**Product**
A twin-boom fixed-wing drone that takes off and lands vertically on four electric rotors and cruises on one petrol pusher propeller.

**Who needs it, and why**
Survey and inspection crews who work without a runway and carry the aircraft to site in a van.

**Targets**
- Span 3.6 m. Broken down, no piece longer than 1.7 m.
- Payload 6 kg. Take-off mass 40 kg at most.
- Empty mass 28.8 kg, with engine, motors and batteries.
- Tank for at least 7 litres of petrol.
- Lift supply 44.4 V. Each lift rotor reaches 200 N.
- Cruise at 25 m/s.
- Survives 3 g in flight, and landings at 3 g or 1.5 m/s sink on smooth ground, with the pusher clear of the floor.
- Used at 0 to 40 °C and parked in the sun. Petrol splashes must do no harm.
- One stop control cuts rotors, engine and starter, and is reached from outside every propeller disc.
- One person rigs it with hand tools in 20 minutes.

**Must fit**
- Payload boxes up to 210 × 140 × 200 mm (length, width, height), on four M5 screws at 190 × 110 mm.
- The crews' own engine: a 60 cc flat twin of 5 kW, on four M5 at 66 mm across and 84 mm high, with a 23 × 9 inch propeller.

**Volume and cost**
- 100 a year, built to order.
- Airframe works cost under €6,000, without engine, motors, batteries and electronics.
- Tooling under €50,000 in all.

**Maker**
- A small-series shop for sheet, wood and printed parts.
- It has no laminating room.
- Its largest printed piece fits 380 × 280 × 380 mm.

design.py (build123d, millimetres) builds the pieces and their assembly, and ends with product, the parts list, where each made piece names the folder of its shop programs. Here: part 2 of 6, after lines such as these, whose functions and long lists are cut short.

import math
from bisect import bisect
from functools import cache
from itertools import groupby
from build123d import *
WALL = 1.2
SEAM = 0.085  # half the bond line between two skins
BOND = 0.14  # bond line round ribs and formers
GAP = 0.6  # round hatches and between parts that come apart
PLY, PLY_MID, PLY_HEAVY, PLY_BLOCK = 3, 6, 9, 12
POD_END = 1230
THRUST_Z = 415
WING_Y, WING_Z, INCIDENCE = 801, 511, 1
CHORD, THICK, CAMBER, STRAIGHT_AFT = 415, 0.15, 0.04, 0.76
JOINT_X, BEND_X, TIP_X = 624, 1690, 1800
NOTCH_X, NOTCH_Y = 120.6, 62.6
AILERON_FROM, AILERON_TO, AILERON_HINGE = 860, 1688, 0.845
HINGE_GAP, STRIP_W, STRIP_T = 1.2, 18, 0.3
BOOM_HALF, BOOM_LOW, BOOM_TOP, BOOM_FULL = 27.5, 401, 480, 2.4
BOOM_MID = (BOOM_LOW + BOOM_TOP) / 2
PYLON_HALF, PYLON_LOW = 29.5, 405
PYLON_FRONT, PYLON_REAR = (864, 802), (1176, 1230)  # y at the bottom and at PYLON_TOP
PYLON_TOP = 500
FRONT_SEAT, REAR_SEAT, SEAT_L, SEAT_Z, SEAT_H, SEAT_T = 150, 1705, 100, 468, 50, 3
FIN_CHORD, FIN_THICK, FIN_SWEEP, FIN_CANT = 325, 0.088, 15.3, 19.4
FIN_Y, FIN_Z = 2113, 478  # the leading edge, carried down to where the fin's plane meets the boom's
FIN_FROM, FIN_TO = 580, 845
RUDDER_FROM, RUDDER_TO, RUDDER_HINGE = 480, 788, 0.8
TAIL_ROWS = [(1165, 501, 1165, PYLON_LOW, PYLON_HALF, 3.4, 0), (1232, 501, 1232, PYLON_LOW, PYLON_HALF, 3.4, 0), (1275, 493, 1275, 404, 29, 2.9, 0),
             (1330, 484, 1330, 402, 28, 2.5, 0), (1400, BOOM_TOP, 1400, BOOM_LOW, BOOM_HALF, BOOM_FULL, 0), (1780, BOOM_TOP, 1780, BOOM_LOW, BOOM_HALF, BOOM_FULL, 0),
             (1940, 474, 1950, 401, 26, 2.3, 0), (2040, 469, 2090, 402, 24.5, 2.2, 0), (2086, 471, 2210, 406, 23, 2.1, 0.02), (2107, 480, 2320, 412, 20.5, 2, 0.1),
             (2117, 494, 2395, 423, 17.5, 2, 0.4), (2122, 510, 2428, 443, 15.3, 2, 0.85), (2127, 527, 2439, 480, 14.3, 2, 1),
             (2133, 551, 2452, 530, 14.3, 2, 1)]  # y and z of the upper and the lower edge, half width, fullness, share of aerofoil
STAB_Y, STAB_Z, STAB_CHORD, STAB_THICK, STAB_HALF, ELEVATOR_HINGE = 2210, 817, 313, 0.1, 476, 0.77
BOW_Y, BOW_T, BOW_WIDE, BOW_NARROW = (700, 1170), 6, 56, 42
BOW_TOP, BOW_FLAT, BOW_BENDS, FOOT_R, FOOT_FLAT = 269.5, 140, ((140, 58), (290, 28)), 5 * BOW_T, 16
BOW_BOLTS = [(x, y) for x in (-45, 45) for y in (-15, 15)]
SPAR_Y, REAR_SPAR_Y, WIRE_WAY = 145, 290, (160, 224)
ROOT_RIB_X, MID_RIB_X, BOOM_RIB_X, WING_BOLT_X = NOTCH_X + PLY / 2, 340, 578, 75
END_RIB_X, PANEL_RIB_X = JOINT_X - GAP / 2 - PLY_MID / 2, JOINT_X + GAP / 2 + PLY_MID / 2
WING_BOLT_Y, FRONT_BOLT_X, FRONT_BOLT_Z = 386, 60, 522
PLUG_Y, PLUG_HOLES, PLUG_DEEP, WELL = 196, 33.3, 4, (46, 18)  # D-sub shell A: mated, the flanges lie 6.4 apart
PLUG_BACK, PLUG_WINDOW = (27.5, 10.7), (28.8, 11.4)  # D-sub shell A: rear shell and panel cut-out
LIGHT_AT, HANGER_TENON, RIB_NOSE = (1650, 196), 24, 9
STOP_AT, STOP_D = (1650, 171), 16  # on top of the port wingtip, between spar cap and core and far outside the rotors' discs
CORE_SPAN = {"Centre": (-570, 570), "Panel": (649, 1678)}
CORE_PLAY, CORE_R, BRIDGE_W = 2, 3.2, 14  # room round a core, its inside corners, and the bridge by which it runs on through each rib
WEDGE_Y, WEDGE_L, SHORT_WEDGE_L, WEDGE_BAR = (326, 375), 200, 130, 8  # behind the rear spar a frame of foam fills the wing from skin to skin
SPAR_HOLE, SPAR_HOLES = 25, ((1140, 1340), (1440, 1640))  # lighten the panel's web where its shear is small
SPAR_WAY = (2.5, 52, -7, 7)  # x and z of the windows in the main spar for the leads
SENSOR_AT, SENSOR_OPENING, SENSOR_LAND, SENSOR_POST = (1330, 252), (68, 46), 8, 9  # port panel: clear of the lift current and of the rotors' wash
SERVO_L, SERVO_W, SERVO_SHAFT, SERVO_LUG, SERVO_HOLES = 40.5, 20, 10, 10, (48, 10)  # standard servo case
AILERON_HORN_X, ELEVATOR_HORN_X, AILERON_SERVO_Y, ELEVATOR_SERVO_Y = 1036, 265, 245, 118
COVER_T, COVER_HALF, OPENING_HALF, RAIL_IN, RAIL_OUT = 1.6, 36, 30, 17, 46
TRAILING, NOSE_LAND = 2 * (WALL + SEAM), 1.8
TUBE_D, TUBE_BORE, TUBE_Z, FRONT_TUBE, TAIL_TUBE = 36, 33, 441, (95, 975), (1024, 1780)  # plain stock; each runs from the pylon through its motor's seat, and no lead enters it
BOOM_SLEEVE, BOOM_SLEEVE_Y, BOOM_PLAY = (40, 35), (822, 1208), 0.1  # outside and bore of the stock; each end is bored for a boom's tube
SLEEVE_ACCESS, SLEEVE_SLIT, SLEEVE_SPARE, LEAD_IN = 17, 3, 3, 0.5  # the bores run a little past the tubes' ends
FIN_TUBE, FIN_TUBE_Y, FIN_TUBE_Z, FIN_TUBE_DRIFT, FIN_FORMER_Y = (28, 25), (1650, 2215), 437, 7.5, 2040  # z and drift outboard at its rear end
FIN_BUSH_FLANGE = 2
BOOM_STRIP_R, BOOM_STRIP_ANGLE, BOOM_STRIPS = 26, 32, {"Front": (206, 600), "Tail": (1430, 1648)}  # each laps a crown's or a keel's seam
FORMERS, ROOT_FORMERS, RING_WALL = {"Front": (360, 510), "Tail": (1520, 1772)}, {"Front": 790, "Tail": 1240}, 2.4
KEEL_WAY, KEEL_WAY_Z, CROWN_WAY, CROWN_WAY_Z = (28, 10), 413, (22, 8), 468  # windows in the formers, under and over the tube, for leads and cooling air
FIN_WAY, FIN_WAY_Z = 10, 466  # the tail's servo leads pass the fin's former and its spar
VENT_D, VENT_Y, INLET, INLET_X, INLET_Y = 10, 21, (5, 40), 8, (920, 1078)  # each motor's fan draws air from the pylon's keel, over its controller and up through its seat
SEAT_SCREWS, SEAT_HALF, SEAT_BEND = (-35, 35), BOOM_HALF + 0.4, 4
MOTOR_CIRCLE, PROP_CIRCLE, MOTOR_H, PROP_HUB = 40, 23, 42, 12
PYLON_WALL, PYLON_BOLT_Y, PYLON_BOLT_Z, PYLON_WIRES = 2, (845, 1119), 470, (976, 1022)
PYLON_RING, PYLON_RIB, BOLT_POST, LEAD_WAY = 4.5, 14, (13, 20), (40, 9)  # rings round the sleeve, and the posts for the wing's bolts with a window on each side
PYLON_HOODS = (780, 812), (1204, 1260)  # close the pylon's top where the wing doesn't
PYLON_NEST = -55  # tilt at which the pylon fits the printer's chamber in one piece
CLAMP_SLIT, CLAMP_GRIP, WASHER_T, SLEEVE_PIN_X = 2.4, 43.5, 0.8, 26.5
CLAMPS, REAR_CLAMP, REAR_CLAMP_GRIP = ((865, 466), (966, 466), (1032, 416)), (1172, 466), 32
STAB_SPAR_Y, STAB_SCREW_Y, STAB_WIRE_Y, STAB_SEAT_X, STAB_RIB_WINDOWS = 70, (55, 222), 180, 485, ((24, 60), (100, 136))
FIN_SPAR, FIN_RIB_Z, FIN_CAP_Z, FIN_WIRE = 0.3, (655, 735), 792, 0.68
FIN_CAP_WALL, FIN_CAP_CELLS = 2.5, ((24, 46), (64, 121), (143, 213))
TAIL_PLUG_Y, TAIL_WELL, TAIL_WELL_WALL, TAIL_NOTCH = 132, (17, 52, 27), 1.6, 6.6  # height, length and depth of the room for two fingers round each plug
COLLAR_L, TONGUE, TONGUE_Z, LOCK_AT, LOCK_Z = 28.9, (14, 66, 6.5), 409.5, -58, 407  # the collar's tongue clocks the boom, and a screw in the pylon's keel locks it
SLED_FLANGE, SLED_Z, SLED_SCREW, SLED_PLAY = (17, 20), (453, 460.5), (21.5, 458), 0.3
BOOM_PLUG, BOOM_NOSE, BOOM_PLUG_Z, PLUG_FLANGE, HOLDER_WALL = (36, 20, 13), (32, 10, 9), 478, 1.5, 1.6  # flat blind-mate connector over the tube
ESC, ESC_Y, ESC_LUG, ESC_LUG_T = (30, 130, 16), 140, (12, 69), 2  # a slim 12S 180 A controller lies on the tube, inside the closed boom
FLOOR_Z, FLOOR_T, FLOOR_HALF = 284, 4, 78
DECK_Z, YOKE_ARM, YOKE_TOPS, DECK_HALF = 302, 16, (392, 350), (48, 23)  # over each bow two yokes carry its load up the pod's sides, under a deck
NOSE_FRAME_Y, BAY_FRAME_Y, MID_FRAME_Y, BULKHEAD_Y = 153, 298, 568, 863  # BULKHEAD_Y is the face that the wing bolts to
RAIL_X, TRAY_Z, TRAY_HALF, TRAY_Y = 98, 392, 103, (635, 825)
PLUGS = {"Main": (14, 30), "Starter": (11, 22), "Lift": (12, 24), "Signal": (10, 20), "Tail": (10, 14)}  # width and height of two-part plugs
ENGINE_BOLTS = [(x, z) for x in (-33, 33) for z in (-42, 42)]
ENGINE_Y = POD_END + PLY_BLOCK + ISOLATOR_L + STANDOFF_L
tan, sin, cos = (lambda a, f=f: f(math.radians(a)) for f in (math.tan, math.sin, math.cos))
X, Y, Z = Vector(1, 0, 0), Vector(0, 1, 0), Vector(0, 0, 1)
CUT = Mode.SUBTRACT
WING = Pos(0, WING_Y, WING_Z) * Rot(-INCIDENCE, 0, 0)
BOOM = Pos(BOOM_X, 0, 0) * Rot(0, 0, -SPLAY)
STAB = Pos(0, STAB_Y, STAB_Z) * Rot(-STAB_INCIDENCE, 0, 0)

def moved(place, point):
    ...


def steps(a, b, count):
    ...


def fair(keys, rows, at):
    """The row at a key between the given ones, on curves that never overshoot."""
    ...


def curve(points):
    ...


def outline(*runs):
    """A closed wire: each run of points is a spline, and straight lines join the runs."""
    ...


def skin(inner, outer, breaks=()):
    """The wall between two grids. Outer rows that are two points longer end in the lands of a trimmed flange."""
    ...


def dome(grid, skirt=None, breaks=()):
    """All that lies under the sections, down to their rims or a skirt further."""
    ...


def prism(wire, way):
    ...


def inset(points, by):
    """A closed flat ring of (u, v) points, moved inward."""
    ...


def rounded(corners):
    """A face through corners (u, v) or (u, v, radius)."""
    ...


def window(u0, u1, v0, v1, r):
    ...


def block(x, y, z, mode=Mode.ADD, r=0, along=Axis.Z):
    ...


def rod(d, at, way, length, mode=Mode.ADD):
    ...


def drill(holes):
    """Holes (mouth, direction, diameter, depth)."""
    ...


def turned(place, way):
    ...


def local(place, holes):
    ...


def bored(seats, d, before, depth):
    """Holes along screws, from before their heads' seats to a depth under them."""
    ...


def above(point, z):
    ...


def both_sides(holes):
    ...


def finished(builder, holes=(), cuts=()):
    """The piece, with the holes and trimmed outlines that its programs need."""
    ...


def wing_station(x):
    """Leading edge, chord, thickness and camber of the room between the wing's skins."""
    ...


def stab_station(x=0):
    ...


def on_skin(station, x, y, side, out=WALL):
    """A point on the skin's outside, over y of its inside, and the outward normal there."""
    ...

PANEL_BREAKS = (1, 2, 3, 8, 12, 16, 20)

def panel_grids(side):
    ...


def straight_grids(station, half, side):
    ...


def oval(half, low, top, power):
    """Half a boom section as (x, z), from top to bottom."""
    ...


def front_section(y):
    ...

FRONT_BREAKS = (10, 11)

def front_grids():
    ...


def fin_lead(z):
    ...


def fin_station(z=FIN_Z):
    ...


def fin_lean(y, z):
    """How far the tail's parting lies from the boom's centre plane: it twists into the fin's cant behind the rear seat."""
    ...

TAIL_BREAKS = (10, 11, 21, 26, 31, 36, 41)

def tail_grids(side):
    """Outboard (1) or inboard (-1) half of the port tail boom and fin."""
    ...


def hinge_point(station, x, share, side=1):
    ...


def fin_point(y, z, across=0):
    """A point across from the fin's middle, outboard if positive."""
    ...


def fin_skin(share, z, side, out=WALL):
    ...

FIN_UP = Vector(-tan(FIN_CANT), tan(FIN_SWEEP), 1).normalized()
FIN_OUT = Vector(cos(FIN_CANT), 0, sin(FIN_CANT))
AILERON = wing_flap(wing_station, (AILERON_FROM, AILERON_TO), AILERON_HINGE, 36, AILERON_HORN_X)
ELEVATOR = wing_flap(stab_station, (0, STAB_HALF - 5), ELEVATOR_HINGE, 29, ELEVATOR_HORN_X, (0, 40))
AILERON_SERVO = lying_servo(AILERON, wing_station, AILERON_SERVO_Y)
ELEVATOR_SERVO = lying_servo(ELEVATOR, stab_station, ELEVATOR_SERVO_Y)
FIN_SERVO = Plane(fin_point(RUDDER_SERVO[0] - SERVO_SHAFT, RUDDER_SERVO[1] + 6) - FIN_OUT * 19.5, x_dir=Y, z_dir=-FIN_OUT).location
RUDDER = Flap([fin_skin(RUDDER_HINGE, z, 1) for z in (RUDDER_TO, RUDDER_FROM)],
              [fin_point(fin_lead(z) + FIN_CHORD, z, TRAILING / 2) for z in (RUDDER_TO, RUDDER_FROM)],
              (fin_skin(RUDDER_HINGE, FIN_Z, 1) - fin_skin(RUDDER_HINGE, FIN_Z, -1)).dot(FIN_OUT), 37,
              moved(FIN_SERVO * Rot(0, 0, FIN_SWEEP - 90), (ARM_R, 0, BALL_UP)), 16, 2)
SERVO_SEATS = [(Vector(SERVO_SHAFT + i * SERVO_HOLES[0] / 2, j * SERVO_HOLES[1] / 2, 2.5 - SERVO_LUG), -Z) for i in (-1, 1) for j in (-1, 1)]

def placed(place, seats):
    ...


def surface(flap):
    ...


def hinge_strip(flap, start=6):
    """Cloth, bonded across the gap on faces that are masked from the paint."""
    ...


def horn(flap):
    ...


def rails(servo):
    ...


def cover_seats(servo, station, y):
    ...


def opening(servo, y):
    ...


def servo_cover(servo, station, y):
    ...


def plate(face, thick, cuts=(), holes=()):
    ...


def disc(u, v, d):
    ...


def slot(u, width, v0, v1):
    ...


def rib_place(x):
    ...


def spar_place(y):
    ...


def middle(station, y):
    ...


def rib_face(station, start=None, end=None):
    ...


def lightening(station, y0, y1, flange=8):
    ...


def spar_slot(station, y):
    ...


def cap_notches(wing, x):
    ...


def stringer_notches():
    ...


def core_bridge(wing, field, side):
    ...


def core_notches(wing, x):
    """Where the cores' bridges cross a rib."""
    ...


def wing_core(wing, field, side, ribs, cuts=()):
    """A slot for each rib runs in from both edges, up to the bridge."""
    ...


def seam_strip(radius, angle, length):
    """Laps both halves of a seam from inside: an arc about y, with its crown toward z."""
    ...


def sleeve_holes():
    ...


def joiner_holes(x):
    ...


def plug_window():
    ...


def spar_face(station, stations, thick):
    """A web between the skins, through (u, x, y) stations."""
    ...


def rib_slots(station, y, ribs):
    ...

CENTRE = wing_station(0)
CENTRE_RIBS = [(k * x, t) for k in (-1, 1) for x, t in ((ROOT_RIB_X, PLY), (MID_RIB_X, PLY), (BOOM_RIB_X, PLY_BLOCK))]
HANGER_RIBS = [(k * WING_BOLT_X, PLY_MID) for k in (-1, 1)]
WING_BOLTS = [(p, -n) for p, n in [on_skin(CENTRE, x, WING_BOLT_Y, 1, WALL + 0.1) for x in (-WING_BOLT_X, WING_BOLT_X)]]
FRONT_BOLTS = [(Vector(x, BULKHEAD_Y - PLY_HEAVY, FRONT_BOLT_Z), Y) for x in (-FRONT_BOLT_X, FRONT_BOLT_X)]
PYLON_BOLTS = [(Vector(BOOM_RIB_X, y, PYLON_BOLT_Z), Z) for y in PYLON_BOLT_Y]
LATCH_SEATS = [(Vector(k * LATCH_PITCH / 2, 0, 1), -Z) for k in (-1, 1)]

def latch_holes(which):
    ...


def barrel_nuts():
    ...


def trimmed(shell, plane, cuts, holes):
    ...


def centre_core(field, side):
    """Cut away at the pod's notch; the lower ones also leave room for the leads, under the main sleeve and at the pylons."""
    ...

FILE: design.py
@cache
def make_centre_upper_nose_core():
    return centre_core("nose", 1)


@cache
def make_centre_upper_rear_core():
    return centre_core("rear", 1)


@cache
def make_centre_lower_nose_core():
    return centre_core("nose", -1)


@cache
def make_centre_lower_rear_core():
    return centre_core("rear", -1)


def centre_spar(y, ribs, cuts=()):
    end = END_RIB_X - PLY_MID / 2 - 0.1
    face = spar_face(lambda x: CENTRE, [(x, x, y) for x in (-end, end)], PLY)
    return plate(face, PLY, [*rib_slots(lambda x: CENTRE, y, ribs), *cuts])


@cache
def make_centre_spar():
    ways = [rounded(window(*sorted(k * x for x in SPAR_WAY[:2]), *SPAR_WAY[2:], 5)) for k in (-1, 1)]
    return centre_spar(SPAR_Y, CENTRE_RIBS + HANGER_RIBS, ways)


@cache
def make_centre_rear_spar():
    return centre_spar(REAR_SPAR_Y, CENTRE_RIBS)


@cache
def make_front_web():
    """Closes the notch, takes the two front wing bolts and carries the wing's sockets. Bolted to the bulkhead, it shuts the window there."""
    low, high = (moved(WING, on_skin(CENTRE, 0, NOTCH_Y, side, -BOND - 0.2 * (side > 0))[0]).Z for side in (-1, 1))
    mortises = [slot(x, thick + 0.2, FRONT_BOLT_Z - HANGER_TENON / 2 - 0.1, FRONT_BOLT_Z + HANGER_TENON / 2 + 0.1) for x, thick in HANGER_RIBS]
    return plate(slot(0, 2 * NOTCH_X - 0.2, low, high), PLY_MID, [*mortises, *socket_windows("Lift", "Signal"), *(disc(at.X, at.Z, 7.5) for at, _ in FRONT_BOLTS)])


@cache
def make_hanger_rib():
    """Carries the pod's front bolts from the web, by a tenon, to the main sleeve and both spars."""
    upright = lambda y0, y1, z0, z1: (WING * rib_place(0)).inverse() * rib_place(0) * slot((y0 + y1) / 2, y1 - y0, z0, z1)
    back = BULKHEAD_Y + PLY_MID + 0.1
    face = rib_face(CENTRE, NOTCH_Y, REAR_SPAR_Y - PLY / 2 - 0.1) - upright(WING_Y, back, 400, 600)
    face += upright(BULKHEAD_Y + 0.2, back + 5, FRONT_BOLT_Z - HANGER_TENON / 2, FRONT_BOLT_Z + HANGER_TENON / 2)
    cuts = [lightening(CENTRE, *WIRE_WAY, 12), spar_slot(CENTRE, SPAR_Y), *cap_notches("Centre", 0), *core_notches("Centre", 0)]
    return plate(face.faces()[0], PLY_MID, sleeve_holes() + cuts)


@cache
def make_centre_rib():
    cuts = [lightening(CENTRE, *WIRE_WAY, 7), lightening(CENTRE, 305, 345, 7), spar_slot(CENTRE, SPAR_Y), spar_slot(CENTRE, REAR_SPAR_Y)]
    return plate(rib_face(CENTRE, RIB_NOSE), PLY, sleeve_holes() + cuts + cap_notches("Centre", 0) + core_notches("Centre", 0))


@cache
def make_boom_rib():
    """Carries the pylon on two barrel nuts; the wires turn down through its notch."""
    notch = rounded([(170, -40), (226, -40), (226, 26, 8), (170, 29, 8)])
    cuts = [notch, *cap_notches("Centre", 0), spar_slot(CENTRE, SPAR_Y), spar_slot(CENTRE, REAR_SPAR_Y), *(disc(p.Y, p.Z, 10.2) for p in barrel_nuts())]
    cuts += sleeve_holes()
    return plate(rib_face(CENTRE, RIB_NOSE), PLY_BLOCK, cuts, local(WING * rib_place(BOOM_RIB_X), bored(PYLON_BOLTS, 6.6, -18, 52)))


@cache
def make_end_rib():
    return plate(rib_face(CENTRE), PLY_MID, sleeve_holes() + plug_window())


PLUG_SEATS = [(Vector(k * PLUG_HOLES / 2, 0, 1 - PLUG_DEEP), -Z) for k in (-1, 1)]


@cache
def make_plug_well():
    """Takes a D-sub from outside. It stands a little proud of its rib, so the latches draw the two wells together."""
    long, high = (size / 2 for size in WELL)
    with BuildPart() as part:
        block((-long, long), (-high, high), (-PLUG_DEEP - 7, 0.15), r=2)
        block((-long - 3, long + 3), (-high - 3, high + 3), (-PLY_MID - 2, -PLY_MID - 0.1), r=4)
        block((-20.5, 20.5), (-6.8, 6.8), (-PLUG_DEEP, 1), CUT, 1)
        block(*((-size / 2, size / 2) for size in PLUG_WINDOW), (-20, 0), CUT, 1)
        drill(bored(PLUG_SEATS, 1.8, 0, 10))
    return part.part


@cache
def make_bolt_block():
    return plate(rib_face(CENTRE, REAR_SPAR_Y + PLY / 2 + 0.1, CHORD - 14), PLY_BLOCK, [], local(rib_place(WING_BOLT_X), bored(WING_BOLTS[1:], 6.6, 0, 16)))


@cache
def make_latch_pad():
    return plate(rounded(window(-13, 13, -7.5, 7.5, 2)), PLY_MID, [], [(Vector(at.X, 0, PLY_MID / 2), -Z, 1.6, PLY_MID) for at, _ in LATCH_SEATS])


# ---------------------------------------------------------------- Outer panels
PANEL_RIBS = [(AILERON_FROM - 2, PLY), *((x, PLY_HEAVY) for x in rails(AILERON_SERVO)), (1390, PLY), (AILERON_TO - 6, PLY)]
PANEL_RIB_WINDOWS = [[(40, 88)], [(50, 90), (227, 263)], [(54, 132), (227, 263)], [(76, 132), (220, 276)], [(96, 134), (220, 276)]]
SPAR_BACK = HINGE_GAP / 2 + 1.2 + PLY / 2  # a hinge spar's middle lies this far ahead of the hinge


def hinge_y(x):
    return hinge_point(wing_station(x), x, AILERON_HINGE).Y


def aileron_bay():
    return [(AILERON_FROM, CHORD + 8), (AILERON_FROM, hinge_y(AILERON_FROM) - HINGE_GAP / 2, 2),
            (AILERON_TO, hinge_y(AILERON_TO) - HINGE_GAP / 2, 2), (AILERON_TO, CHORD - 25)]


@cache
def panel_upper_skin(stop=False):
    holes = latch_holes(1) + bored(placed(STOP, [(Vector(), -Z)]), STOP_D + 0.2, 1, 4) * stop
    return trimmed(skin(*panel_grids(1), PANEL_BREAKS), Plane.XY, [aileron_bay()], holes)


@cache
def make_panel_upper_skin_port():
    return panel_upper_skin(True)


def sensor_place():
    """A frame on the outside of the port panel's lower skin; z points into the wing."""
    at = lambda dx, dy: on_skin(wing_station(SENSOR_AT[0] + dx), SENSOR_AT[0] + dx, SENSOR_AT[1] + dy, -1, WALL + SEAM)[0]
    along = at(30, 0) - at(-30, 0)
    return Plane(at(0, 0), x_dir=along, z_dir=along.cross(at(0, 30) - at(0, -30))).location


def stop_place():
    """A frame on the outside of the port panel's upper skin; z points out of the wing."""
    at = lambda dx, dy: on_skin(wing_station(STOP_AT[0] + dx), STOP_AT[0] + dx, STOP_AT[1] + dy, 1)[0]
    along = at(10, 0) - at(-10, 0)
    out = along.cross(at(0, 10) - at(0, -10)).normalized()
    return Plane(at(0, 0) + out * 0.05, x_dir=along, z_dir=out).location


def sensor_window(grow=0, at=(0, 0)):
    return window(*(c + k * (size / 2 + grow) for c, size in zip(at, SENSOR_OPENING) for k in (-1, 1)), 5 + grow / 2)


SENSOR, STOP = sensor_place(), stop_place()
SENSOR_SEATS = [(Vector(i * (SENSOR_OPENING[0] + SENSOR_LAND) / 2, j * (SENSOR_OPENING[1] / 2 - 5), -COVER_T), Z) for i in (-1, 1) for j in (-1, 1)]


@cache
def panel_lower_skin(sensors=False):
    holes = bored(cover_seats(AILERON_SERVO, wing_station, AILERON_SERVO_Y), 2.5, 0, 5) + [(on_skin(wing_station(LIGHT_AT[0]), *LIGHT_AT, -1, 3)[0], Z, 10.4, 6)]
    cuts = [aileron_bay(), opening(AILERON_SERVO, AILERON_SERVO_Y)]
    if sensors:
        holes += bored(placed(SENSOR, SENSOR_SEATS), 2.5, 0, 5)
        cuts.append(sensor_window(0, SENSOR_AT))
    return trimmed(skin(*panel_grids(-1), PANEL_BREAKS), Plane.XY, cuts, holes)


@cache
def make_panel_lower_skin_port():
    return panel_lower_skin(True)


@cache
def make_sensor_frame():
    holes = [(Vector(at.X, at.Y, PLY_MID / 2), -Z, 1.6, PLY_MID) for at, _ in SENSOR_SEATS]
    return plate(rounded(sensor_window(SENSOR_LAND + 2)), PLY_MID, [rounded(sensor_window())], holes)


@cache
def make_sensor_cover():
    """Carries the compass and the airspeed sensor on posts, and the pitot tube under it."""
    seats = unit_seats("Compass") + unit_seats("Airspeed sensor")
    with BuildPart() as part:
        extrude(rounded(sensor_window(SENSOR_LAND)), -COVER_T)
        for at, _ in seats:
            rod(7, (at.X, at.Y, 0), Z, SENSOR_POST)
        block((-3, 3), (-9, 9), (-COVER_T, 0), CUT, 2.5)
        drill(bored(SENSOR_SEATS, 2.5, 0, COVER_T) + bored(seats, 2.4, 0, SENSOR_POST + 2))
    return part.part


@cache
def panel_core(field, side, sensors=False):
    """The rear ones give way to the trailing core at the root, and the lower one to the servo, the light and the sensors."""
    around = lambda at, sizes: [c + k * (size / 2 + CORE_PLAY) for c, size in zip(at, sizes) for k in (-1, 1)]
    cuts = [(CORE_SPAN["Panel"][0] - 8, AILERON_FROM, WEDGE_Y[0] - 10, CHORD)] if field == "rear" else []
    if field == "rear" and side < 0:
        cuts += [(*rails(AILERON_SERVO), SPAR_Y, core_bridge("Panel", field, side)[0]), around(LIGHT_AT, (14, 14))]
        cuts += [around(SENSOR_AT, [size + 2 * SENSOR_LAND + 4 for size in SENSOR_OPENING])] * sensors
    return wing_core("Panel", field, side, PANEL_RIBS[:-1], cuts)


@cache
def make_panel_upper_nose_core_port():
    return panel_core("nose", 1)


@cache
def make_panel_upper_rear_core_port():
    return panel_core("rear", 1)


@cache
def make_panel_lower_nose_core_port():
    return panel_core("nose", -1)


@cache
def make_panel_lower_rear_core_port():
    return panel_core("rear", -1, True)


@cache
def make_panel_root_rib():
    return plate(rib_face(wing_station(PANEL_RIB_X + PLY_MID / 2)), PLY_MID, joiner_holes(PANEL_RIB_X) + plug_window())


def panel_rib(number):
    x, thick = PANEL_RIBS[number - 1]
    station = wing_station(x + thick / 2)
    end = hinge_y(x + thick / 2) - SPAR_BACK - PLY / 2 - 0.1 if x > AILERON_FROM else None
    seats = [seat for seat in cover_seats(AILERON_SERVO, wing_station, AILERON_SERVO_Y) if abs(seat[0].X - x) < 1]
    windows = [lightening(station, WIRE_WAY[0], 210), *(lightening(station, *span, 9) for span in PANEL_RIB_WINDOWS[number - 1])]
    cuts = [*windows, spar_slot(wing_station(x), SPAR_Y), *joiner_holes(x), *cap_notches("Panel", x), *core_notches("Panel", x)]
    return plate(rib_face(station, station[0] + RIB_NOSE, end), thick, cuts, local(rib_place(x), bored(seats, 1.6, 0, 11)))


@cache
def make_panel_spar():
    stations = [(x, x, SPAR_Y) for x in steps(PANEL_RIB_X + PLY_MID / 2 + 0.1, BEND_X, 6)]
    holes = [disc(x, middle(wing_station(x), SPAR_Y), SPAR_HOLE) for span in SPAR_HOLES for x in steps(*span, 4)]
    return plate(spar_face(wing_station, stations, PLY), PLY, rib_slots(wing_station, SPAR_Y, PANEL_RIBS) + holes)


AILERON_SWEEP = math.degrees(math.atan2(hinge_y(AILERON_TO) - hinge_y(AILERON_FROM), AILERON_TO - AILERON_FROM))
AILERON_SPAR = Pos(AILERON_FROM, hinge_y(AILERON_FROM) - SPAR_BACK) * Rot(0, 0, AILERON_SWEEP) * spar_place(0)


@cache
def make_aileron_spar():
    stations = [((x - AILERON_FROM) / cos(AILERON_SWEEP), x, hinge_y(x) - SPAR_BACK) for x in (AILERON_FROM - 0.3, AILERON_TO)]
    return plate(spar_face(wing_station, stations, PLY), PLY)


@cache
def make_aileron_port():
    return surface(AILERON)


@cache
def make_aileron_hinge():
    return hinge_strip(AILERON)


@cache
def make_aileron_horn():
    return horn(AILERON)


@cache
def make_aileron_cover_port():
    return servo_cover(AILERON_SERVO, wing_station, AILERON_SERVO_Y)


# ---------------------------------------------------------------- Stabilizer
STAB_END_X = STAB_HALF - GAP / 2 - PLY_MID / 2
STAB_TRIM = ELEVATOR.place.position.Y - HINGE_GAP / 2
STAB_RIB_END = ELEVATOR.place.position.Y - SPAR_BACK - PLY / 2 - 0.1
STAB_RIBS = [(0, PLY_HEAVY), *((k * x, PLY_HEAVY) for k in (-1, 1) for x in rails(ELEVATOR_SERVO))]
STAB_SCREWS = [(Vector(STAB_SEAT_X, y, 0), -X) for y in STAB_SCREW_Y]


def stab_skin(side, cuts=(), holes=()):
    with BuildPart() as part:
        add(skin(*straight_grids(stab_station(), STAB_HALF - GAP / 2, side)))
        split(bisect_by=Plane((0, STAB_TRIM, 0), z_dir=-Y))
    return trimmed(part.part, Plane.XY, cuts, holes)


@cache
def make_stabilizer_upper_skin():
    return stab_skin(1)


@cache
def make_stabilizer_lower_skin():
    port = [opening(ELEVATOR_SERVO, ELEVATOR_SERVO_Y), window(STAB_END_X - PLY_MID / 2, STAB_HALF + 15, TAIL_PLUG_Y - TAIL_NOTCH / 2, TAIL_PLUG_Y + TAIL_NOTCH / 2, 3.25)]
    holes = both_sides(bored(cover_seats(ELEVATOR_SERVO, stab_station, ELEVATOR_SERVO_Y), 2.5, 0, 5))
    return stab_skin(-1, [[(k * u, v, r) for u, v, r in cut] for cut in port for k in (1, -1)], holes)


def stab_spar(y, cuts=()):
    end = STAB_END_X - PLY_MID / 2 - 0.1
    return plate(spar_face(stab_station, [(x, x, y) for x in (-end, end)], PLY), PLY, cuts)


@cache
def make_stabilizer_spar():
    return stab_spar(STAB_SPAR_Y, rib_slots(stab_station, STAB_SPAR_Y, STAB_RIBS))


@cache
def make_elevator_spar():
    return stab_spar(STAB_RIB_END + 0.1 + PLY / 2)


@cache
def make_stabilizer_rib():
    seats = cover_seats(ELEVATOR_SERVO, stab_station, ELEVATOR_SERVO_Y)[:2]
    windows = [lightening(stab_station(), *span, 6) for span in (*STAB_RIB_WINDOWS, (STAB_WIRE_Y - 20, STAB_WIRE_Y + 20))]
    cuts = [*windows, spar_slot(stab_station(), STAB_SPAR_Y), *stringer_notches()]
    return plate(rib_face(stab_station(), RIB_NOSE, STAB_RIB_END), PLY_HEAVY, cuts, local(rib_place(seats[0][0].X), bored(seats, 1.6, 0, 11)))


@cache
def make_stabilizer_end_rib():
    high, long = (size / 2 + TAIL_WELL_WALL + BOND for size in TAIL_WELL[:2])
    cuts = [rounded(window(TAIL_PLUG_Y - long, TAIL_PLUG_Y + long, -high, high, 5)), slot(TAIL_PLUG_Y, TAIL_NOTCH, -40, 0), *(disc(y, 0, 5.5) for y in STAB_SCREW_Y)]
    return plate(rib_face(stab_station(), end=STAB_TRIM - 0.5), PLY_MID, cuts)


@cache
def make_tail_plug_well():
    """Open at the stabilizer's end; z = 0 is its floor and x points down. The lead leaves by the notch, so the stabilizer lifts straight off it."""
    (high, long, deep), wall = (TAIL_WELL[0] / 2, TAIL_WELL[1] / 2, TAIL_WELL[2]), TAIL_WELL_WALL
    with BuildPart() as part:
        block((-high - wall, high + wall), (-long - wall, long + wall), (-3, deep), r=5)
        block((-5, 5), (-long - wall - 4, long + wall + 4), (deep - PLY_MID - 2, deep - PLY_MID - 0.1), r=2)
        block((-high, high), (-long, long), (0, deep + 1), CUT, 5 - wall)
        block(*((-size / 2 - 0.1, size / 2 + 0.1) for size in PLUGS["Tail"]), (-4, 1), CUT)
        block((0, 2 * high), (-TAIL_NOTCH / 2, TAIL_NOTCH / 2), (deep - PLY_MID - 2, deep + 1), CUT)
    return part.part


def tail_plug_place(side=1):
    return Plane((side * (STAB_END_X + PLY_MID / 2 - TAIL_WELL[2]), TAIL_PLUG_Y, 0), x_dir=-Z, z_dir=X * side).location


@cache
def make_elevator_port():
    return surface(ELEVATOR)


@cache
def make_elevator_hinge():
    return hinge_strip(ELEVATOR)


@cache
def make_elevator_horn():
    return horn(ELEVATOR)


@cache
def make_elevator_cover_port():
    return servo_cover(ELEVATOR_SERVO, stab_station, ELEVATOR_SERVO_Y)


# ---------------------------------------------------------------- Booms and fins
SEAT_UNDER = SEAT_Z - SEAT_T
SEAT_SEATS = [(Vector(k * (SEAT_HALF + SEAT_T), y, BOOM_MID), -X * k) for k in (-1, 1) for y in SEAT_SCREWS]
ESC_SEATS = [(Vector(i * ESC_LUG[0], ESC_Y + j * ESC_LUG[1], SLED_Z[1] + ESC_LUG_T), -Z) for j in (-1, 1) for i in (-1, 1)]
SLED_SEATS = [(Vector(k * SLED_SCREW[0], SLED_FLANGE[0], SLED_SCREW[1]), Y) for k in (-1, 1)]
CLAMP_SEATS = [(Vector(23, y, z), -X) for y, z in CLAMPS]
REAR_CLAMP_SEATS = [(Vector(-23, *REAR_CLAMP), X)]  # from the inboard side, into a nut inside the pylon
LOCK_SEAT = Vector(0, LOCK_AT, LOCK_Z), Z
TUBES = {"Front": FRONT_TUBE, "Tail": TAIL_TUBE}
ROOTS = {"Front": Pos(0, BOOM_SLEEVE_Y[0]) * Rot(0, 0, 180), "Tail": Pos(0, BOOM_SLEEVE_Y[1])}
SHOULDERS = FRONT_TUBE[1] + SLEEVE_SPARE, TAIL_TUBE[0] - SLEEVE_SPARE
PLUG_FACE = SLED_FLANGE[0] - PLUG_FLANGE
SOCKET_FACE = PLUG_FACE - GAP
PIN_SEATS = [(Vector(SLEEVE_PIN_X, PYLON_BOLT_Y[1], TUBE_Z), -X)]  # this screw's point pins the sleeve, and stops short of the tube
NEST = Rot(PYLON_NEST, 0, 0)
STAB_IN_BOOM = BOOM.inverse() * STAB


def circle(d, count, start=45):
    return [(d / 2 * cos(start + 360 * k / count), d / 2 * sin(start + 360 * k / count)) for k in range(count)]


def slant(ends, z):
    """y of the pylon's front or rear face at z."""
    return ends[0] + (ends[1] - ends[0]) * (z - PYLON_LOW) / (PYLON_TOP - PYLON_LOW)


def seat_notch(seat):
    half = SEAT_L / 2 + GAP
    return [(seat - half, BOOM_TOP + 8), (seat - half, SEAT_UNDER - 0.2, 1.1), (seat + half, SEAT_UNDER - 0.2, 1.1), (seat + half, BOOM_TOP + 8)]


def root_cut(ends, way):
    low, high = PYLON_LOW - 10, PYLON_TOP + 10
    return [(slant(ends, low) - way * GAP, low), (slant(ends, low) + way * 25, low), (slant(ends, low) + way * 25, high), (slant(ends, high) - way * GAP, high)]


def seat_holes(seat, side):
    return bored(placed(Pos(0, seat), [s for s in SEAT_SEATS if s[0].X * side > 0]), 3.4, 0, 7)


def hollow(grids, pull, breaks=()):
    inner, outer = grids
    return dome(outer, None, breaks) - dome(inner, -pull, breaks)


@cache
def make_front_boom_skin_port():
    return trimmed(hollow(front_grids(), X, FRONT_BREAKS), Plane.YZ, [seat_notch(FRONT_SEAT), root_cut(PYLON_FRONT, 1)], seat_holes(FRONT_SEAT, 1))

def stab_profile(side, out, start, end, x=STAB_HALF):
    return [on_skin(stab_station(), x, start + (end - start) * t ** 2, side, WALL + out)[0] for t in steps(0, 1, 20)]


def stab_line(side, out, start, end):
    """The stabilizer's outline at its end, in the boom's frame."""
    return [moved(STAB_IN_BOOM, p) for p in stab_profile(side, out, start, end)]


def fin_top(side):
    """The outer skin ends flush with the stabilizer's top; the inner one is cut away under its end."""
    if side > 0:
        line = stab_line(1, 0, 1.3, STAB_CHORD - 2)
    else:
        line = stab_line(-1, GAP, 1.3, STAB_TRIM + 1) + stab_line(1, 0, STAB_TRIM + 1, STAB_CHORD - 2)[::10]
    line = [(p.Y, p.Z) for p in line]
    (y0, z0), (y1, z1) = line[0], line[-1]
    return [(y0 - 15, z0), *line, (y1 + 25, z1 - 2), (y1 + 25, FIN_TO + 10), (y0 - 15, FIN_TO + 10)]


def rudder_bay(side):
    deep = (side - 1) / 2 * RUDDER.thickness(0, 0)
    hinge = [moved(RUDDER.place, (x, -HINGE_GAP / 2, deep)) for x in (0, RUDDER.length)]
    trailing = [moved(RUDDER.place, (x, y, (side - 1) / 2 * TRAILING)) for _, x, y in RUDDER.ends]
    beyond = [t + (t - h) * 0.2 for h, t in zip(hinge, trailing)]
    return [(beyond[0].Y, beyond[0].Z), (hinge[0].Y, hinge[0].Z, 2), (hinge[1].Y, hinge[1].Z, 2), (beyond[1].Y, beyond[1].Z)]


def tail_skin(side):
    cuts = [seat_notch(REAR_SEAT), root_cut(PYLON_REAR, -1), rudder_bay(side), fin_top(side)]
    holes = seat_holes(REAR_SEAT, side)
    if side > 0:
        holes += bored(placed(STAB_IN_BOOM, STAB_SCREWS), 8, 14, 0)
    else:
        pocket = moved(FIN_SERVO, (SERVO_SHAFT, 0, 2.5 - SERVO_LUG))
        cuts.append(window(pocket.Y - 30, pocket.Y + 30, pocket.Z - 12, pocket.Z + 12, 3.2))
    return trimmed(skin(*tail_grids(side), TAIL_BREAKS), Plane.YZ, cuts, holes)


@cache
def make_tail_outer_skin_port():
    return tail_skin(1)


@cache
def make_tail_inner_skin_port():
    return tail_skin(-1)


def ring_face(half, by):
    """A whole section from its port half (x, z), moved inward."""
    ring = inset(half + [(-x, z) for x, z in half[-2:0:-1]], by)
    return Face(outline(ring[:len(half)], ring[len(half) - 1:] + ring[:1]))


def boom_room():
    return ring_face(oval(BOOM_HALF + SEAM, BOOM_LOW, BOOM_TOP, BOOM_FULL), WALL + BOND)


def strip_laps():
    edge = (BOOM_STRIP_R - WALL) * cos(BOOM_STRIP_ANGLE / 2) - 0.1
    return [slot(0, 60, *sorted((z + way * edge, z + way * 40))) for z, way in boom_strip_axes().values()]


def way_through(size, z):
    return Pos(0, z) * SlotOverall(*size).face()


@cache
def make_boom_former():
    return plate(boom_room(), PLY, [disc(0, TUBE_Z, TUBE_D + 0.3), way_through(KEEL_WAY, KEEL_WAY_Z), way_through(CROWN_WAY, CROWN_WAY_Z), *strip_laps()])


def boom_strip_axes():
    """Height of each strip's axis, and the way to its crown."""
    return {name: (edge - way * (WALL + BOND + BOOM_STRIP_R), way) for name, edge, way in (("top", BOOM_TOP, 1), ("keel", BOOM_LOW, -1))}


def boom_strip(end):
    return seam_strip(BOOM_STRIP_R, BOOM_STRIP_ANGLE, BOOM_STRIPS[end][1] - BOOM_STRIPS[end][0])


@cache
def make_front_boom_strip():
    return boom_strip("Front")


@cache
def make_tail_boom_strip():
    return boom_strip("Tail")


def fin_tube_point(y):
    """The tube follows the boom outboard as it twists into the fin. It crosses the tail tube's axis in the middle of their lap."""
    lap = (FIN_TUBE_Y[0] + TAIL_TUBE[1]) / 2
    return Vector(0, y, TUBE_Z) + Vector(FIN_TUBE_DRIFT, 0, FIN_TUBE_Z - TUBE_Z) * (y - lap) / (FIN_TUBE_Y[1] - lap)


def fin_tube_hole(y):
    return disc(fin_tube_point(y).X, fin_tube_point(y).Z, FIN_TUBE[0] + 0.4)


def fin_bush_place():
    """z points aft from the tail tube's end, and y the way that the fin's tube leans."""
    lean = fin_tube_point(TAIL_TUBE[1]) - Vector(0, TAIL_TUBE[1], TUBE_Z)
    return Plane((0, TAIL_TUBE[1], TUBE_Z), x_dir=lean.cross(Y), z_dir=Y).location


@cache
def make_fin_bush():
    """Bonded into the tail tube under the rear motor; the fin's tube is bonded into its slanted bore."""
    r, length = TUBE_BORE / 2 - 0.1, TAIL_TUBE[1] - FIN_TUBE_Y[0]
    a, b = (moved(fin_bush_place().inverse(), fin_tube_point(y)) for y in (FIN_TUBE_Y[0] - 5, FIN_TUBE_Y[1]))
    with BuildPart() as part:
        with BuildSketch(Plane.XZ):
            Polygon((0, -length), (r - 0.3, -length), (r, 2 - length), (r, 0), (TUBE_D / 2, 0), (TUBE_D / 2, FIN_BUSH_FLANGE), (0, FIN_BUSH_FLANGE), align=None)
        revolve(axis=Axis.Z)
        rod(FIN_TUBE[0] + 0.2, a, b - a, length + 15, CUT)
    return part.part


@cache
def make_fin_former():
    """Stands in the boom just ahead of the fin's root."""
    def half(side, y):
        room = Shell.make_loft([Wire([curve(row)]) for row in tail_grids(side)[0][TAIL_BREAKS[2]:TAIL_BREAKS[3] + 1]]).face()
        edge = max(room.intersect(Plane.XZ.offset(-y)).edges(), key=lambda e: e.length)
        return sorted(((p.X, p.Z) for p in (edge @ t for t in steps(0.02, 0.98, 16))), key=lambda p: -side * p[1])

    ring = inset(half(1, FIN_FORMER_Y + PLY_MID / 2) + half(-1, FIN_FORMER_Y + PLY_MID / 2), BOND - 0.03)
    return plate(Face(outline(ring[:17], ring[17:])), PLY_MID, [fin_tube_hole(FIN_FORMER_Y), disc(fin_lean(FIN_FORMER_Y, KEEL_WAY_Z), KEEL_WAY_Z, FIN_WAY)])


def root_windows():
    """The tube's hole opens upward, where the controller's sled and its plug slide through; air passes beside them and under the tube."""
    (wide, _, high), rail = BOOM_PLUG, ESC[0] / 2 + 2 * SLED_PLAY
    half = [(rail, TUBE_Z), (rail, BOOM_PLUG_Z - high / 2 - GAP), (wide / 2 + GAP, BOOM_PLUG_Z - high / 2 - GAP), (wide / 2 + GAP, BOOM_PLUG_Z + high / 2 + GAP, 2)]
    return [disc(0, TUBE_Z, TUBE_D + 0.3), rounded(half + [(-u, *rest) for u, *rest in half[::-1]]), way_through(KEEL_WAY, KEEL_WAY_Z + 1)]


@cache
def make_front_root_former():
    return plate(ring_face(front_section(ROOT_FORMERS["Front"] - PLY_MID / 2), WALL + BOND - SEAM), PLY_MID, root_windows())


@cache
def make_tail_root_former():
    _, top, _, low, half, power, _ = fair([r[0] for r in TAIL_ROWS], TAIL_ROWS, ROOT_FORMERS["Tail"] + PLY_MID / 2)
    return plate(ring_face(oval(half, low, top, power), WALL + BOND), PLY_MID, root_windows())


@cache
def make_seat_block():
    """Two rings, bonded round the tube, take the seat's screws and close the notch. The phase leads come up between them."""
    half, inner = SEAT_L / 2 + GAP, SEAT_SCREWS[1] - 7
    with BuildPart() as part:
        extrude(Plane.XZ * boom_room(), half + 3, both=True)
        block((-40, 40), (-half, half), (SEAT_UNDER - 0.05, 500), CUT)
        block((-19.5, 19.5), (-half + 1, half - 1), (TUBE_Z + 7, 500), CUT)
        block((-40, 40), (-60, 60), (380, TUBE_Z - 7), CUT)
        rod(TUBE_D + 0.3 + 2 * RING_WALL, (0, -half - 3, TUBE_Z), Y, 2 * half + 6)
        block((-40, 40), (-inner, inner), (380, SEAT_UNDER - 7), CUT, 8, Axis.X)
        block((-19.5, 19.5), (-inner, inner), (TUBE_Z, 500), CUT)
        rod(TUBE_D + 0.3, (0, -60, TUBE_Z), Y, 120, CUT)
        drill(bored(SEAT_SEATS, 4, 0, 14))
    return part.part


@cache
def make_motor_seat():
    outer, holes = SEAT_HALF + SEAT_T, bored(SEAT_SEATS, 3.4, 0, SEAT_T)
    with BuildPart() as part:
        with BuildSketch(Plane.XZ):
            add(rounded([(-outer, SEAT_Z - SEAT_H), (outer, SEAT_Z - SEAT_H), (outer, SEAT_Z, SEAT_BEND + SEAT_T), (-outer, SEAT_Z, SEAT_BEND + SEAT_T)]))
            add(rounded([(-SEAT_HALF, 0), (SEAT_HALF, 0), (SEAT_HALF, SEAT_UNDER, SEAT_BEND), (-SEAT_HALF, SEAT_UNDER, SEAT_BEND)]), mode=CUT)
        extrude(amount=SEAT_L / 2, both=True)
        with BuildSketch(Plane.XY.offset(SEAT_Z)):
            with Locations(*circle(MOTOR_CIRCLE, 4)):
                Circle(2.25)
            Circle(11)
            with GridLocations(0, 2 * VENT_Y, 1, 2):
                Circle(VENT_D / 2)
        extrude(amount=-SEAT_T, mode=CUT)
        for at, way in SEAT_SEATS:
            with Locations(Plane(at, z_dir=-way)):
                CounterSinkHole(1.7, 3.4, SEAT_T, 90)
    return finished(part, holes)


def connector_block(y0, y1, grow=0, mode=Mode.ADD, size=BOOM_PLUG):
    """The boom connector's section, grown all round, between two y of a root's frame."""
    wide, high = size[0] / 2 + grow, size[2] / 2 + grow
    block((-wide, wide), (y0, y1), (BOOM_PLUG_Z - high, BOOM_PLUG_Z + high), mode, 2 + grow, Axis.Y)


@cache
def make_boom_collar():
    """Bonded round the tube and to the root former. It stops the boom on the sleeve's mouth and takes the sled's screws; its tongue enters the pylon."""
    (wide, long, high), (x, z), rail = TONGUE, SLED_SCREW, ESC[0] / 2 + 2 * SLED_PLAY
    with BuildPart() as part:
        with BuildSketch(Plane.XY.offset(TONGUE_Z)):
            Polygon((wide / 2, COLLAR_L), (-wide / 2, COLLAR_L), (-wide / 2, 3 - long), (1.5 - wide / 2, -long), (wide / 2 - 1.5, -long), (wide / 2, 3 - long), align=None)
        extrude(amount=high)
        chamfer(part.faces().sort_by(Axis.Y)[0].edges().filter_by(Axis.X), 1)
        block((-2, 2), (0, COLLAR_L), (TONGUE_Z + 1, TUBE_Z))
        rod(TUBE_D + 0.3 + 2 * RING_WALL, (0, 0, TUBE_Z), Y, COLLAR_L)
        block((-x - 4.5, x + 4.5), (SLED_FLANGE[1], COLLAR_L), (TUBE_Z - 4, z + 4.5), r=4, along=Axis.Y)
        block((-rail, rail), (-1, COLLAR_L + 1), (TUBE_Z, BOOM_PLUG_Z), CUT)
        block((-x, x), (-1, SLED_FLANGE[1]), (TUBE_Z + 8, BOOM_PLUG_Z), CUT)
        rod(TUBE_D + 0.3, (0, -1, TUBE_Z), Y, COLLAR_L + 2, CUT)
        drill(bored(shifted(SLED_SEATS, SLED_FLANGE[1] - SLED_FLANGE[0]), 4, 0, 7) + bored([LOCK_SEAT], 5, 0, TONGUE_Z + high - LOCK_Z))
    return part.part


@cache
def make_controller_sled():
    """Carries a controller and its plug. It rides on the tube's crown, and slides out of the boom's open root once two screws are out."""
    (y0, y1), (low, top), (x, z), half, end = SLED_FLANGE, SLED_Z, SLED_SCREW, ESC[0] / 2, ESC_Y + ESC_LUG[1] + 4
    with BuildPart() as part:
        block((-half, half), (y0, end), (low, top))
        block((-half + 6.5, half - 6.5), (y1 + 10, end - 10), (low, top), CUT, 4)
        block((-x - 4.5, x + 4.5), (y0, y1), (low, z + 5), r=4, along=Axis.Y)
        for k in (-1, 1):
            block(sorted((k * (half - 3), k * half)), (y0, COLLAR_L), (top - 1, BOOM_PLUG_Z))
        connector_block(y0, COLLAR_L - GAP, HOLDER_WALL)
        connector_block(y0 - 1, COLLAR_L + 1, 0.1, CUT)
        rod(TUBE_D + SLED_PLAY, (0, 0, TUBE_Z), Y, end + 1, CUT)
        drill(bored(SLED_SEATS, 3.4, 0, y1 - y0) + bored(ESC_SEATS, 1.8, 0, 12))
    return part.part


def under_wing(place, y0, y1, by):
    """The wing's lower face between two y, and some way off it, as points in a frame."""
    return [moved(place.inverse() * WING, on_skin(CENTRE, place.position.X + 15, y - WING_Y, -1, WALL + by)[0]) for y in (y0 + (y1 - y0) * t ** 1.5 for t in steps(0, 1, 16))]


def trough(wall, y0=780, y1=1250):
    """The pylon's section, so far inside its face."""
    keel = oval(PYLON_HALF - wall, PYLON_LOW + wall, PYLON_TOP - wall, 3.4)[8:]
    run = [Vector(x, y0, z) for x, z in keel + [(-x, z) for x, z in keel[-2::-1]]]
    return prism(outline(run, [Vector(run[-1].X, y0, 520)], [Vector(run[0].X, y0, 520)]), Y * (y1 - y0))


def nut_pocket(at, way, depth):
    """Keeps an M4 nut from turning."""
    with BuildSketch(Plane(at, x_dir=Y, z_dir=way)) as pocket:
        RegularPolygon(3.65, 6, major_radius=False)
    return extrude(pocket.sketch, depth, mode=Mode.PRIVATE)


def pylon_ribs():
    """All that stands inside the pylon's shell: its hoods, a ring at each clamp and at the pin screw, a saddle at each wing bolt, the sockets' holders and the seats for the tongues."""
    ring, wide = BOOM_SLEEVE[0] + 0.3 + 2 * PYLON_RING, (-2 * PYLON_HALF, 2 * PYLON_HALF)
    with BuildPart() as root:
        block(wide, (SOCKET_FACE - BOOM_PLUG[1], SLED_FLANGE[1] + 5), [BOOM_PLUG_Z + k * (BOOM_PLUG[2] / 2 + HOLDER_WALL) for k in (-1, 1)])
        block((-TONGUE[0] / 2 - 3, TONGUE[0] / 2 + 3), (LOCK_AT - 10, LOCK_AT + 10), (PYLON_LOW - 5, TONGUE_Z + 4.5))
    crown = oval(PYLON_HALF - PYLON_WALL - 1, PYLON_LOW, PYLON_TOP - PYLON_WALL - 1, 3.4)[:9]
    arch = [Vector(-x, 770, z) for x, z in crown[:0:-1]] + [Vector(x, 770, z) for x, z in crown]
    with BuildPart() as ribs:
        for span in PYLON_HOODS:
            block(wide, span, (BOOM_PLUG_Z, PYLON_TOP + 10))
        add(prism(outline(arch), Y * 500), mode=CUT)
        for y, z in (*CLAMPS, REAR_CLAMP):
            rod(ring, (0, y - PYLON_RIB / 2, TUBE_Z), Y, PYLON_RIB)
            block(wide, (y - PYLON_RIB / 2, y + PYLON_RIB / 2), (TUBE_Z - 5, z + PYLON_RIB / 2) if z > TUBE_Z else (PYLON_LOW - 5, TUBE_Z + 5))
        for at, _ in local(BOOM, PYLON_BOLTS):
            (post, long), y = (size / 2 for size in BOLT_POST), round(at.Y)
            block(wide, (y - 4, y + 4), (TUBE_Z - 5, PYLON_TOP + 10))
            block((-LEAD_WAY[0] / 2, LEAD_WAY[0] / 2), (y - 5, y + 5), (BOOM_PLUG_Z - LEAD_WAY[1] / 2, BOOM_PLUG_Z + LEAD_WAY[1] / 2), CUT, 3, Axis.Y)
            block((at.X - long, at.X + long), (y - long, y + long), (TUBE_Z, PYLON_BOLT_Z + 3))
            block((at.X - post, at.X + post), (y - long, y + long), (PYLON_BOLT_Z, PYLON_TOP + 10))
        for at, way in PIN_SEATS:
            rod(ring, (0, at.Y - BOLT_POST[1] / 2, TUBE_Z), Y, BOLT_POST[1])
            rod(12, at - way * 5, way, 12)
        add([place * root.part for place in ROOTS.values()])
    return ribs.part


@cache
def pylon():
    """Hangs the boom sleeve under the wing, in four split clamps, two on each boom's tube. Its ends are open, and the leads run over the clamps."""
    along, line = turned(BOOM.inverse(), X) * 90, under_wing(BOOM, WING_Y + 6, WING_Y + CHORD - 20, BOND)
    line = [p - along / 2 for p in line]
    wing = prism(outline(line, [line[-1] + Z * 30], [line[0] + Z * 30]), along)
    side = rounded([(slant(face, z), z) for face, z in ((PYLON_REAR, PYLON_TOP + 1), (PYLON_REAR, PYLON_LOW - 1), (PYLON_FRONT, PYLON_LOW - 1), (PYLON_FRONT, PYLON_TOP + 1))])
    bolts, room, back = local(BOOM, PYLON_BOLTS), trough(PYLON_WALL, 770, 1260) - pylon_ribs(), SOCKET_FACE - BOOM_PLUG[1]
    pockets = [nut_pocket(at, way, 10) for at, way in shifted(CLAMP_SEATS, CLAMP_GRIP)]
    with BuildPart() as holder:
        connector_block(back + 1, SOCKET_FACE - PLUG_FLANGE, HOLDER_WALL - 0.1)
    with BuildPart() as openings:
        connector_block(back - 1, SLED_FLANGE[1], 0.1)
        connector_block(SOCKET_FACE - PLUG_FLANGE, SLED_FLANGE[1], PLUG_FLANGE + SLED_PLAY)
        block((-TONGUE[0] / 2 - 0.2, TONGUE[0] / 2 + 0.2), (LOCK_AT - 11, LOCK_AT + 11), (TONGUE_Z - 0.1, TONGUE_Z + 5))
    with BuildPart() as part:
        add(trough(0))
        extrude(Plane.YZ * side, 40, both=True, mode=Mode.INTERSECT)
        add(wing, mode=CUT)
        add(room, mode=CUT)
        for place in ROOTS.values():
            add(place * holder.part)
            add(place * openings.part, mode=CUT)
            drill(placed(place, bored([LOCK_SEAT], 4.4, 0, 5) + bored([LOCK_SEAT], 8.4, 5, 0)))
        rod(BOOM_SLEEVE[0] + 0.3, (0, 780, TUBE_Z), Y, 470, CUT)
        drill(bored(bolts, 6.6, 0, 40) + bored(bolts, 12.5, 80, 0))
        for at, way in CLAMP_SEATS + REAR_CLAMP_SEATS:
            block((-CLAMP_SLIT / 2, CLAMP_SLIT / 2), (at.Y - 9 - 15 * (at.Z < TUBE_Z), at.Y + 9 + 15 * (at.Z < TUBE_Z)), sorted((TUBE_Z, TUBE_Z + (at.Z - TUBE_Z) * 2)), CUT)
        drill(bored(CLAMP_SEATS, 4.4, 0, 60) + bored(REAR_CLAMP_SEATS, 4.4, 0, 43) + bored(CLAMP_SEATS + REAR_CLAMP_SEATS, 9.6, 15, 0))
        drill(bored(PIN_SEATS, 4, 0, 10) + bored(PIN_SEATS, 6.4, 10, 0))
        add(pockets, mode=CUT)
        for at, _ in shifted(REAR_CLAMP_SEATS, REAR_CLAMP_GRIP):  # its nut drops in from above
            block((at.X, at.X + 5.4), (at.Y - 3.65, at.Y + 3.65), (at.Z - 4.2, at.Z + 12), CUT)
        with BuildSketch(Plane.XY.offset(PYLON_LOW - 1)):
            with Locations(*((k * INLET_X, y) for y in INLET_Y for k in (-1, 1))):
                SlotOverall(*INLET[::-1], rotation=90)
        extrude(amount=2 * PYLON_WALL + 2, mode=CUT)
    return part.part


@cache
def make_pylon_port():
    """It is built aslant, as it lies in the printer."""
    with BuildPart() as part:
        add(NEST * pylon())
    return part.part


def sleeve_bores():
    """Depth of the socket at the sleeve's front and rear end."""
    return SHOULDERS[0] - BOOM_SLEEVE_Y[0], BOOM_SLEEVE_Y[1] - SHOULDERS[1]


@cache
def make_boom_sleeve():
    """Runs through the whole pylon and carries the rotors' moment from one boom to the other. It is slit from end to end, so the clamps close it on the tubes."""
    (outside, middle_r), socket = (d / 2 for d in BOOM_SLEEVE), (TUBE_D + BOOM_PLAY) / 2
    (y0, y1), (stop0, stop1) = BOOM_SLEEVE_Y, SHOULDERS
    with BuildPart() as part:
        with BuildSketch():
            Polygon((outside - LEAD_IN, y0), (outside, y0 + LEAD_IN), (outside, y1 - LEAD_IN), (outside - LEAD_IN, y1), (socket + LEAD_IN, y1), (socket, y1 - LEAD_IN),
                    (socket, stop1), (middle_r, stop1), (middle_r, stop0), (socket, stop0), (socket, y0 + LEAD_IN), (socket + LEAD_IN, y0), align=None)
        revolve(axis=Axis.Y)
        block((-SLEEVE_SLIT / 2, SLEEVE_SLIT / 2), (y0, y1), (0, outside), CUT)
        access = [(Vector(0, y, outside), -Z, SLEEVE_ACCESS, 2 * outside) for y in PYLON_BOLT_Y]  # the pylon's bolts and their key pass here
        drill(holes := both_sides(bored(local(Pos(0, 0, TUBE_Z), PIN_SEATS), 3.3, 0, 12)) + access)
    return finished(part, holes)


def fin_room(z0, z1, start, end, insets=(BOND, BOND)):
    """The room between the fin's skins, between two heights and two shares of the chord."""
    shares = [start + (end - start) * t ** 1.7 for t in steps(0, 1, 16)]
    runs = [[fin_skin(s, z0, side, -inset) for s in shares] for side, inset in zip((1, -1), insets)]
    return prism(outline(runs[0], runs[1][::-1]), FIN_UP * ((z1 - z0) / FIN_UP.Z))


@cache
def make_fin_cap_port():
    """Fills the fin's top and seats the stabilizer's end. It is hollow between the posts for the screws."""
    def above(side, out, end, x, way):
        line = stab_profile(side, out, 1.3, end, x)
        return STAB_IN_BOOM * prism(outline(line, [line[-1] + Z * 50], [line[0] + Z * 50 - Y * 20], [line[0] - Y * 20]), X * way)

    face = STAB_HALF + GAP / 2
    with BuildPart() as part:
        add(fin_room(FIN_CAP_Z, FIN_TO, 0.01, 0.93))
        add(above(1, 0, STAB_CHORD - 2, face - 40, 80), mode=CUT)
        add(above(-1, GAP, STAB_TRIM + 1, face, -40), mode=CUT)
        add(STAB_IN_BOOM * prism(outline(stab_profile(1, -0.5, 6, STAB_TRIM - 8, face), stab_profile(-1, -0.5, 6, STAB_TRIM - 8, face)[::-1]), X * 3))
        add(STAB_IN_BOOM * Solid.make_box(21, 14, 45, Plane((STAB_HALF - 8, TAIL_PLUG_Y - 7, -40))), mode=CUT)
        for span in FIN_CAP_CELLS:
            cell = STAB_IN_BOOM * rib_place(face - 5) * Solid.extrude(lightening(stab_station(), *span, 1), Z * 40)
            add(cell & fin_room(FIN_CAP_Z, FIN_TO, 0.07, 0.8, (FIN_CAP_WALL, -15)), mode=CUT)
        seats = placed(STAB_IN_BOOM, STAB_SCREWS)
        drill(bored(seats, 4.4, 0, 12) + bored(seats, 8, 14, 0))
    return part.part


def fin_web_place(share, z):
    return Plane(fin_point(fin_station(z)[0] + share * fin_station()[1], z), x_dir=FIN_UP, z_dir=FIN_UP.cross(FIN_OUT)).location


def fin_web_half(share):
    return min((fin_skin(share + d, FIN_Z, 1, -0.1) - fin_skin(share + d, FIN_Z, -1, -0.1)).dot(FIN_OUT) / 2 for d in (-0.005, 0.005))


FIN_POST = RUDDER_HINGE - (SPAR_BACK + 0.6) / FIN_CHORD


@cache
def make_fin_spar():
    """Runs down through the fin's root to the boom's keel, and takes the end of the fin's tube in its eye."""
    place, top, half, sides = fin_web_place(FIN_SPAR, FIN_Z), (FIN_CAP_Z - FIN_Z - 5) / FIN_UP.Z, fin_web_half(FIN_SPAR), {1: [], -1: []}
    for side, points in sides.items():
        for a, b in zip(TAIL_BREAKS[-4:-2], TAIL_BREAKS[-3:]):
            root = place.inverse() * Shell.make_loft([Wire([curve(row)]) for row in tail_grids(side)[0][a:b + 1]]).face()
            edge = root.intersect(Pos(0, 0, PLY / 2) * slot(0, 400, -100, 100)).edges()[0]
            points += [(p.X, p.Y) for p in (edge @ (t if (edge @ 0).X < (edge @ 1).X else 1 - t) for t in steps(0.1, 0.9, 5))]
        points.append((30, side * (half + 0.3)))
    foot = inset([(40, half), *sides[1][::-1], *sides[-1], (40, -half)], 0.4)[2:-2]
    a, b = (moved(place.inverse(), fin_tube_point(y)) for y in FIN_TUBE_Y)
    way, r = (b - a).normalized(), FIN_TUBE[0] / 2 + BOND
    lean = Vector(way.X, way.Y, 0)
    eye = Face(Wire.make_ellipse((r + PLY / 2 * lean.length) / abs(way.Z), r + 0.05, Plane(a - way * (a.Z / way.Z), x_dir=lean, z_dir=Z)))
    return plate(Face(outline([(top, half)], [(30, half), *foot, (30, -half)], [(top, -half)])), PLY, [eye, disc((FIN_WAY_Z - FIN_Z) / FIN_UP.Z, 0, FIN_WAY)])


@cache
def make_rudder_post():
    length, half = (FIN_CAP_Z - RUDDER_FROM - 18) / FIN_UP.Z, fin_web_half(FIN_POST)
    return plate(slot(length / 2, length, -half, half), PLY)


def fin_rib_place(z):
    return Plane(fin_point(fin_lead(z), z), x_dir=Y, z_dir=FIN_OUT.cross(Y)).location


@cache
def make_fin_rib():
    """Stands square to the fin, between its spar and the rudder post."""
    plane, shares = Plane(fin_rib_place(FIN_Z)), steps(FIN_SPAR + 0.009, FIN_POST - 0.0075, 8)
    lay = lambda p: tuple(plane.to_local_coords(p - FIN_UP * ((p - plane.origin).dot(plane.z_dir) / FIN_UP.dot(plane.z_dir))))[:2]
    runs = [[lay(fin_skin(s, FIN_Z, side, -BOND)) for s in shares] for side in (1, -1)]
    return plate(Face(outline(runs[0], runs[1][::-1])), PLY, [disc(FIN_WIRE * FIN_CHORD, 0, 8), rounded(window(115, 195, -5, 5, 4))])


@cache
def make_servo_well_port():
    with BuildPart() as part:
        add(fin_room(FIN_FROM + 1, FIN_FROM + 41, 0.36, 0.62))
        add(FIN_SERVO * Solid.make_box(SERVO_L + 1, SERVO_W + 1, 60, Plane((SERVO_SHAFT - SERVO_L / 2 - 0.5, -SERVO_W / 2 - 0.5, -50))), mode=CUT)
        add(FIN_SERVO * Solid.make_box(58, SERVO_W + 1, 20, Plane((SERVO_SHAFT - 29, -SERVO_W / 2 - 0.5, -SERVO_LUG))), mode=CUT)
        add(FIN_SERVO * Solid.make_box(60, 5, 60, Plane((SERVO_SHAFT, -2.5, -50))), mode=CUT)  # the lead lies down in this slot as the servo goes in
        drill(placed(FIN_SERVO, bored(SERVO_SEATS, 1.8, 0, 40)))
    return part.part


@cache
def make_rudder_port():
    return surface(RUDDER)


@cache
def make_rudder_hinge():
    return hinge_strip(RUDDER, 20)


@cache
def make_rudder_horn():
    return horn(RUDDER)


@cache
def make_propeller_plate():
    return plate(disc(0, 0, 34), PLY, [disc(0, 0, 10.2), *(disc(x, y, 4.5) for x, y in circle(PROP_CIRCLE, 4))])


# ---------------------------------------------------------------- Pod
FLOOR_TOP, DECK_TOP, TRAY_TOP = FLOOR_Z + FLOOR_T, DECK_Z + FLOOR_T, TRAY_Z + PLY
FIREWALL_Y = POD_END - PLY_HEAVY / 2
FIREWALL = spar_place(FIREWALL_Y)
BOW_SEATS = [(Vector(x, y, BOW_TOP - BOW_T), Z) for x, y in BOW_BOLTS]
ENGINE_SEATS = [(Vector(x, ENGINE_Y + 6, THRUST_Z + z), -Y) for x, z in ENGINE_BOLTS]
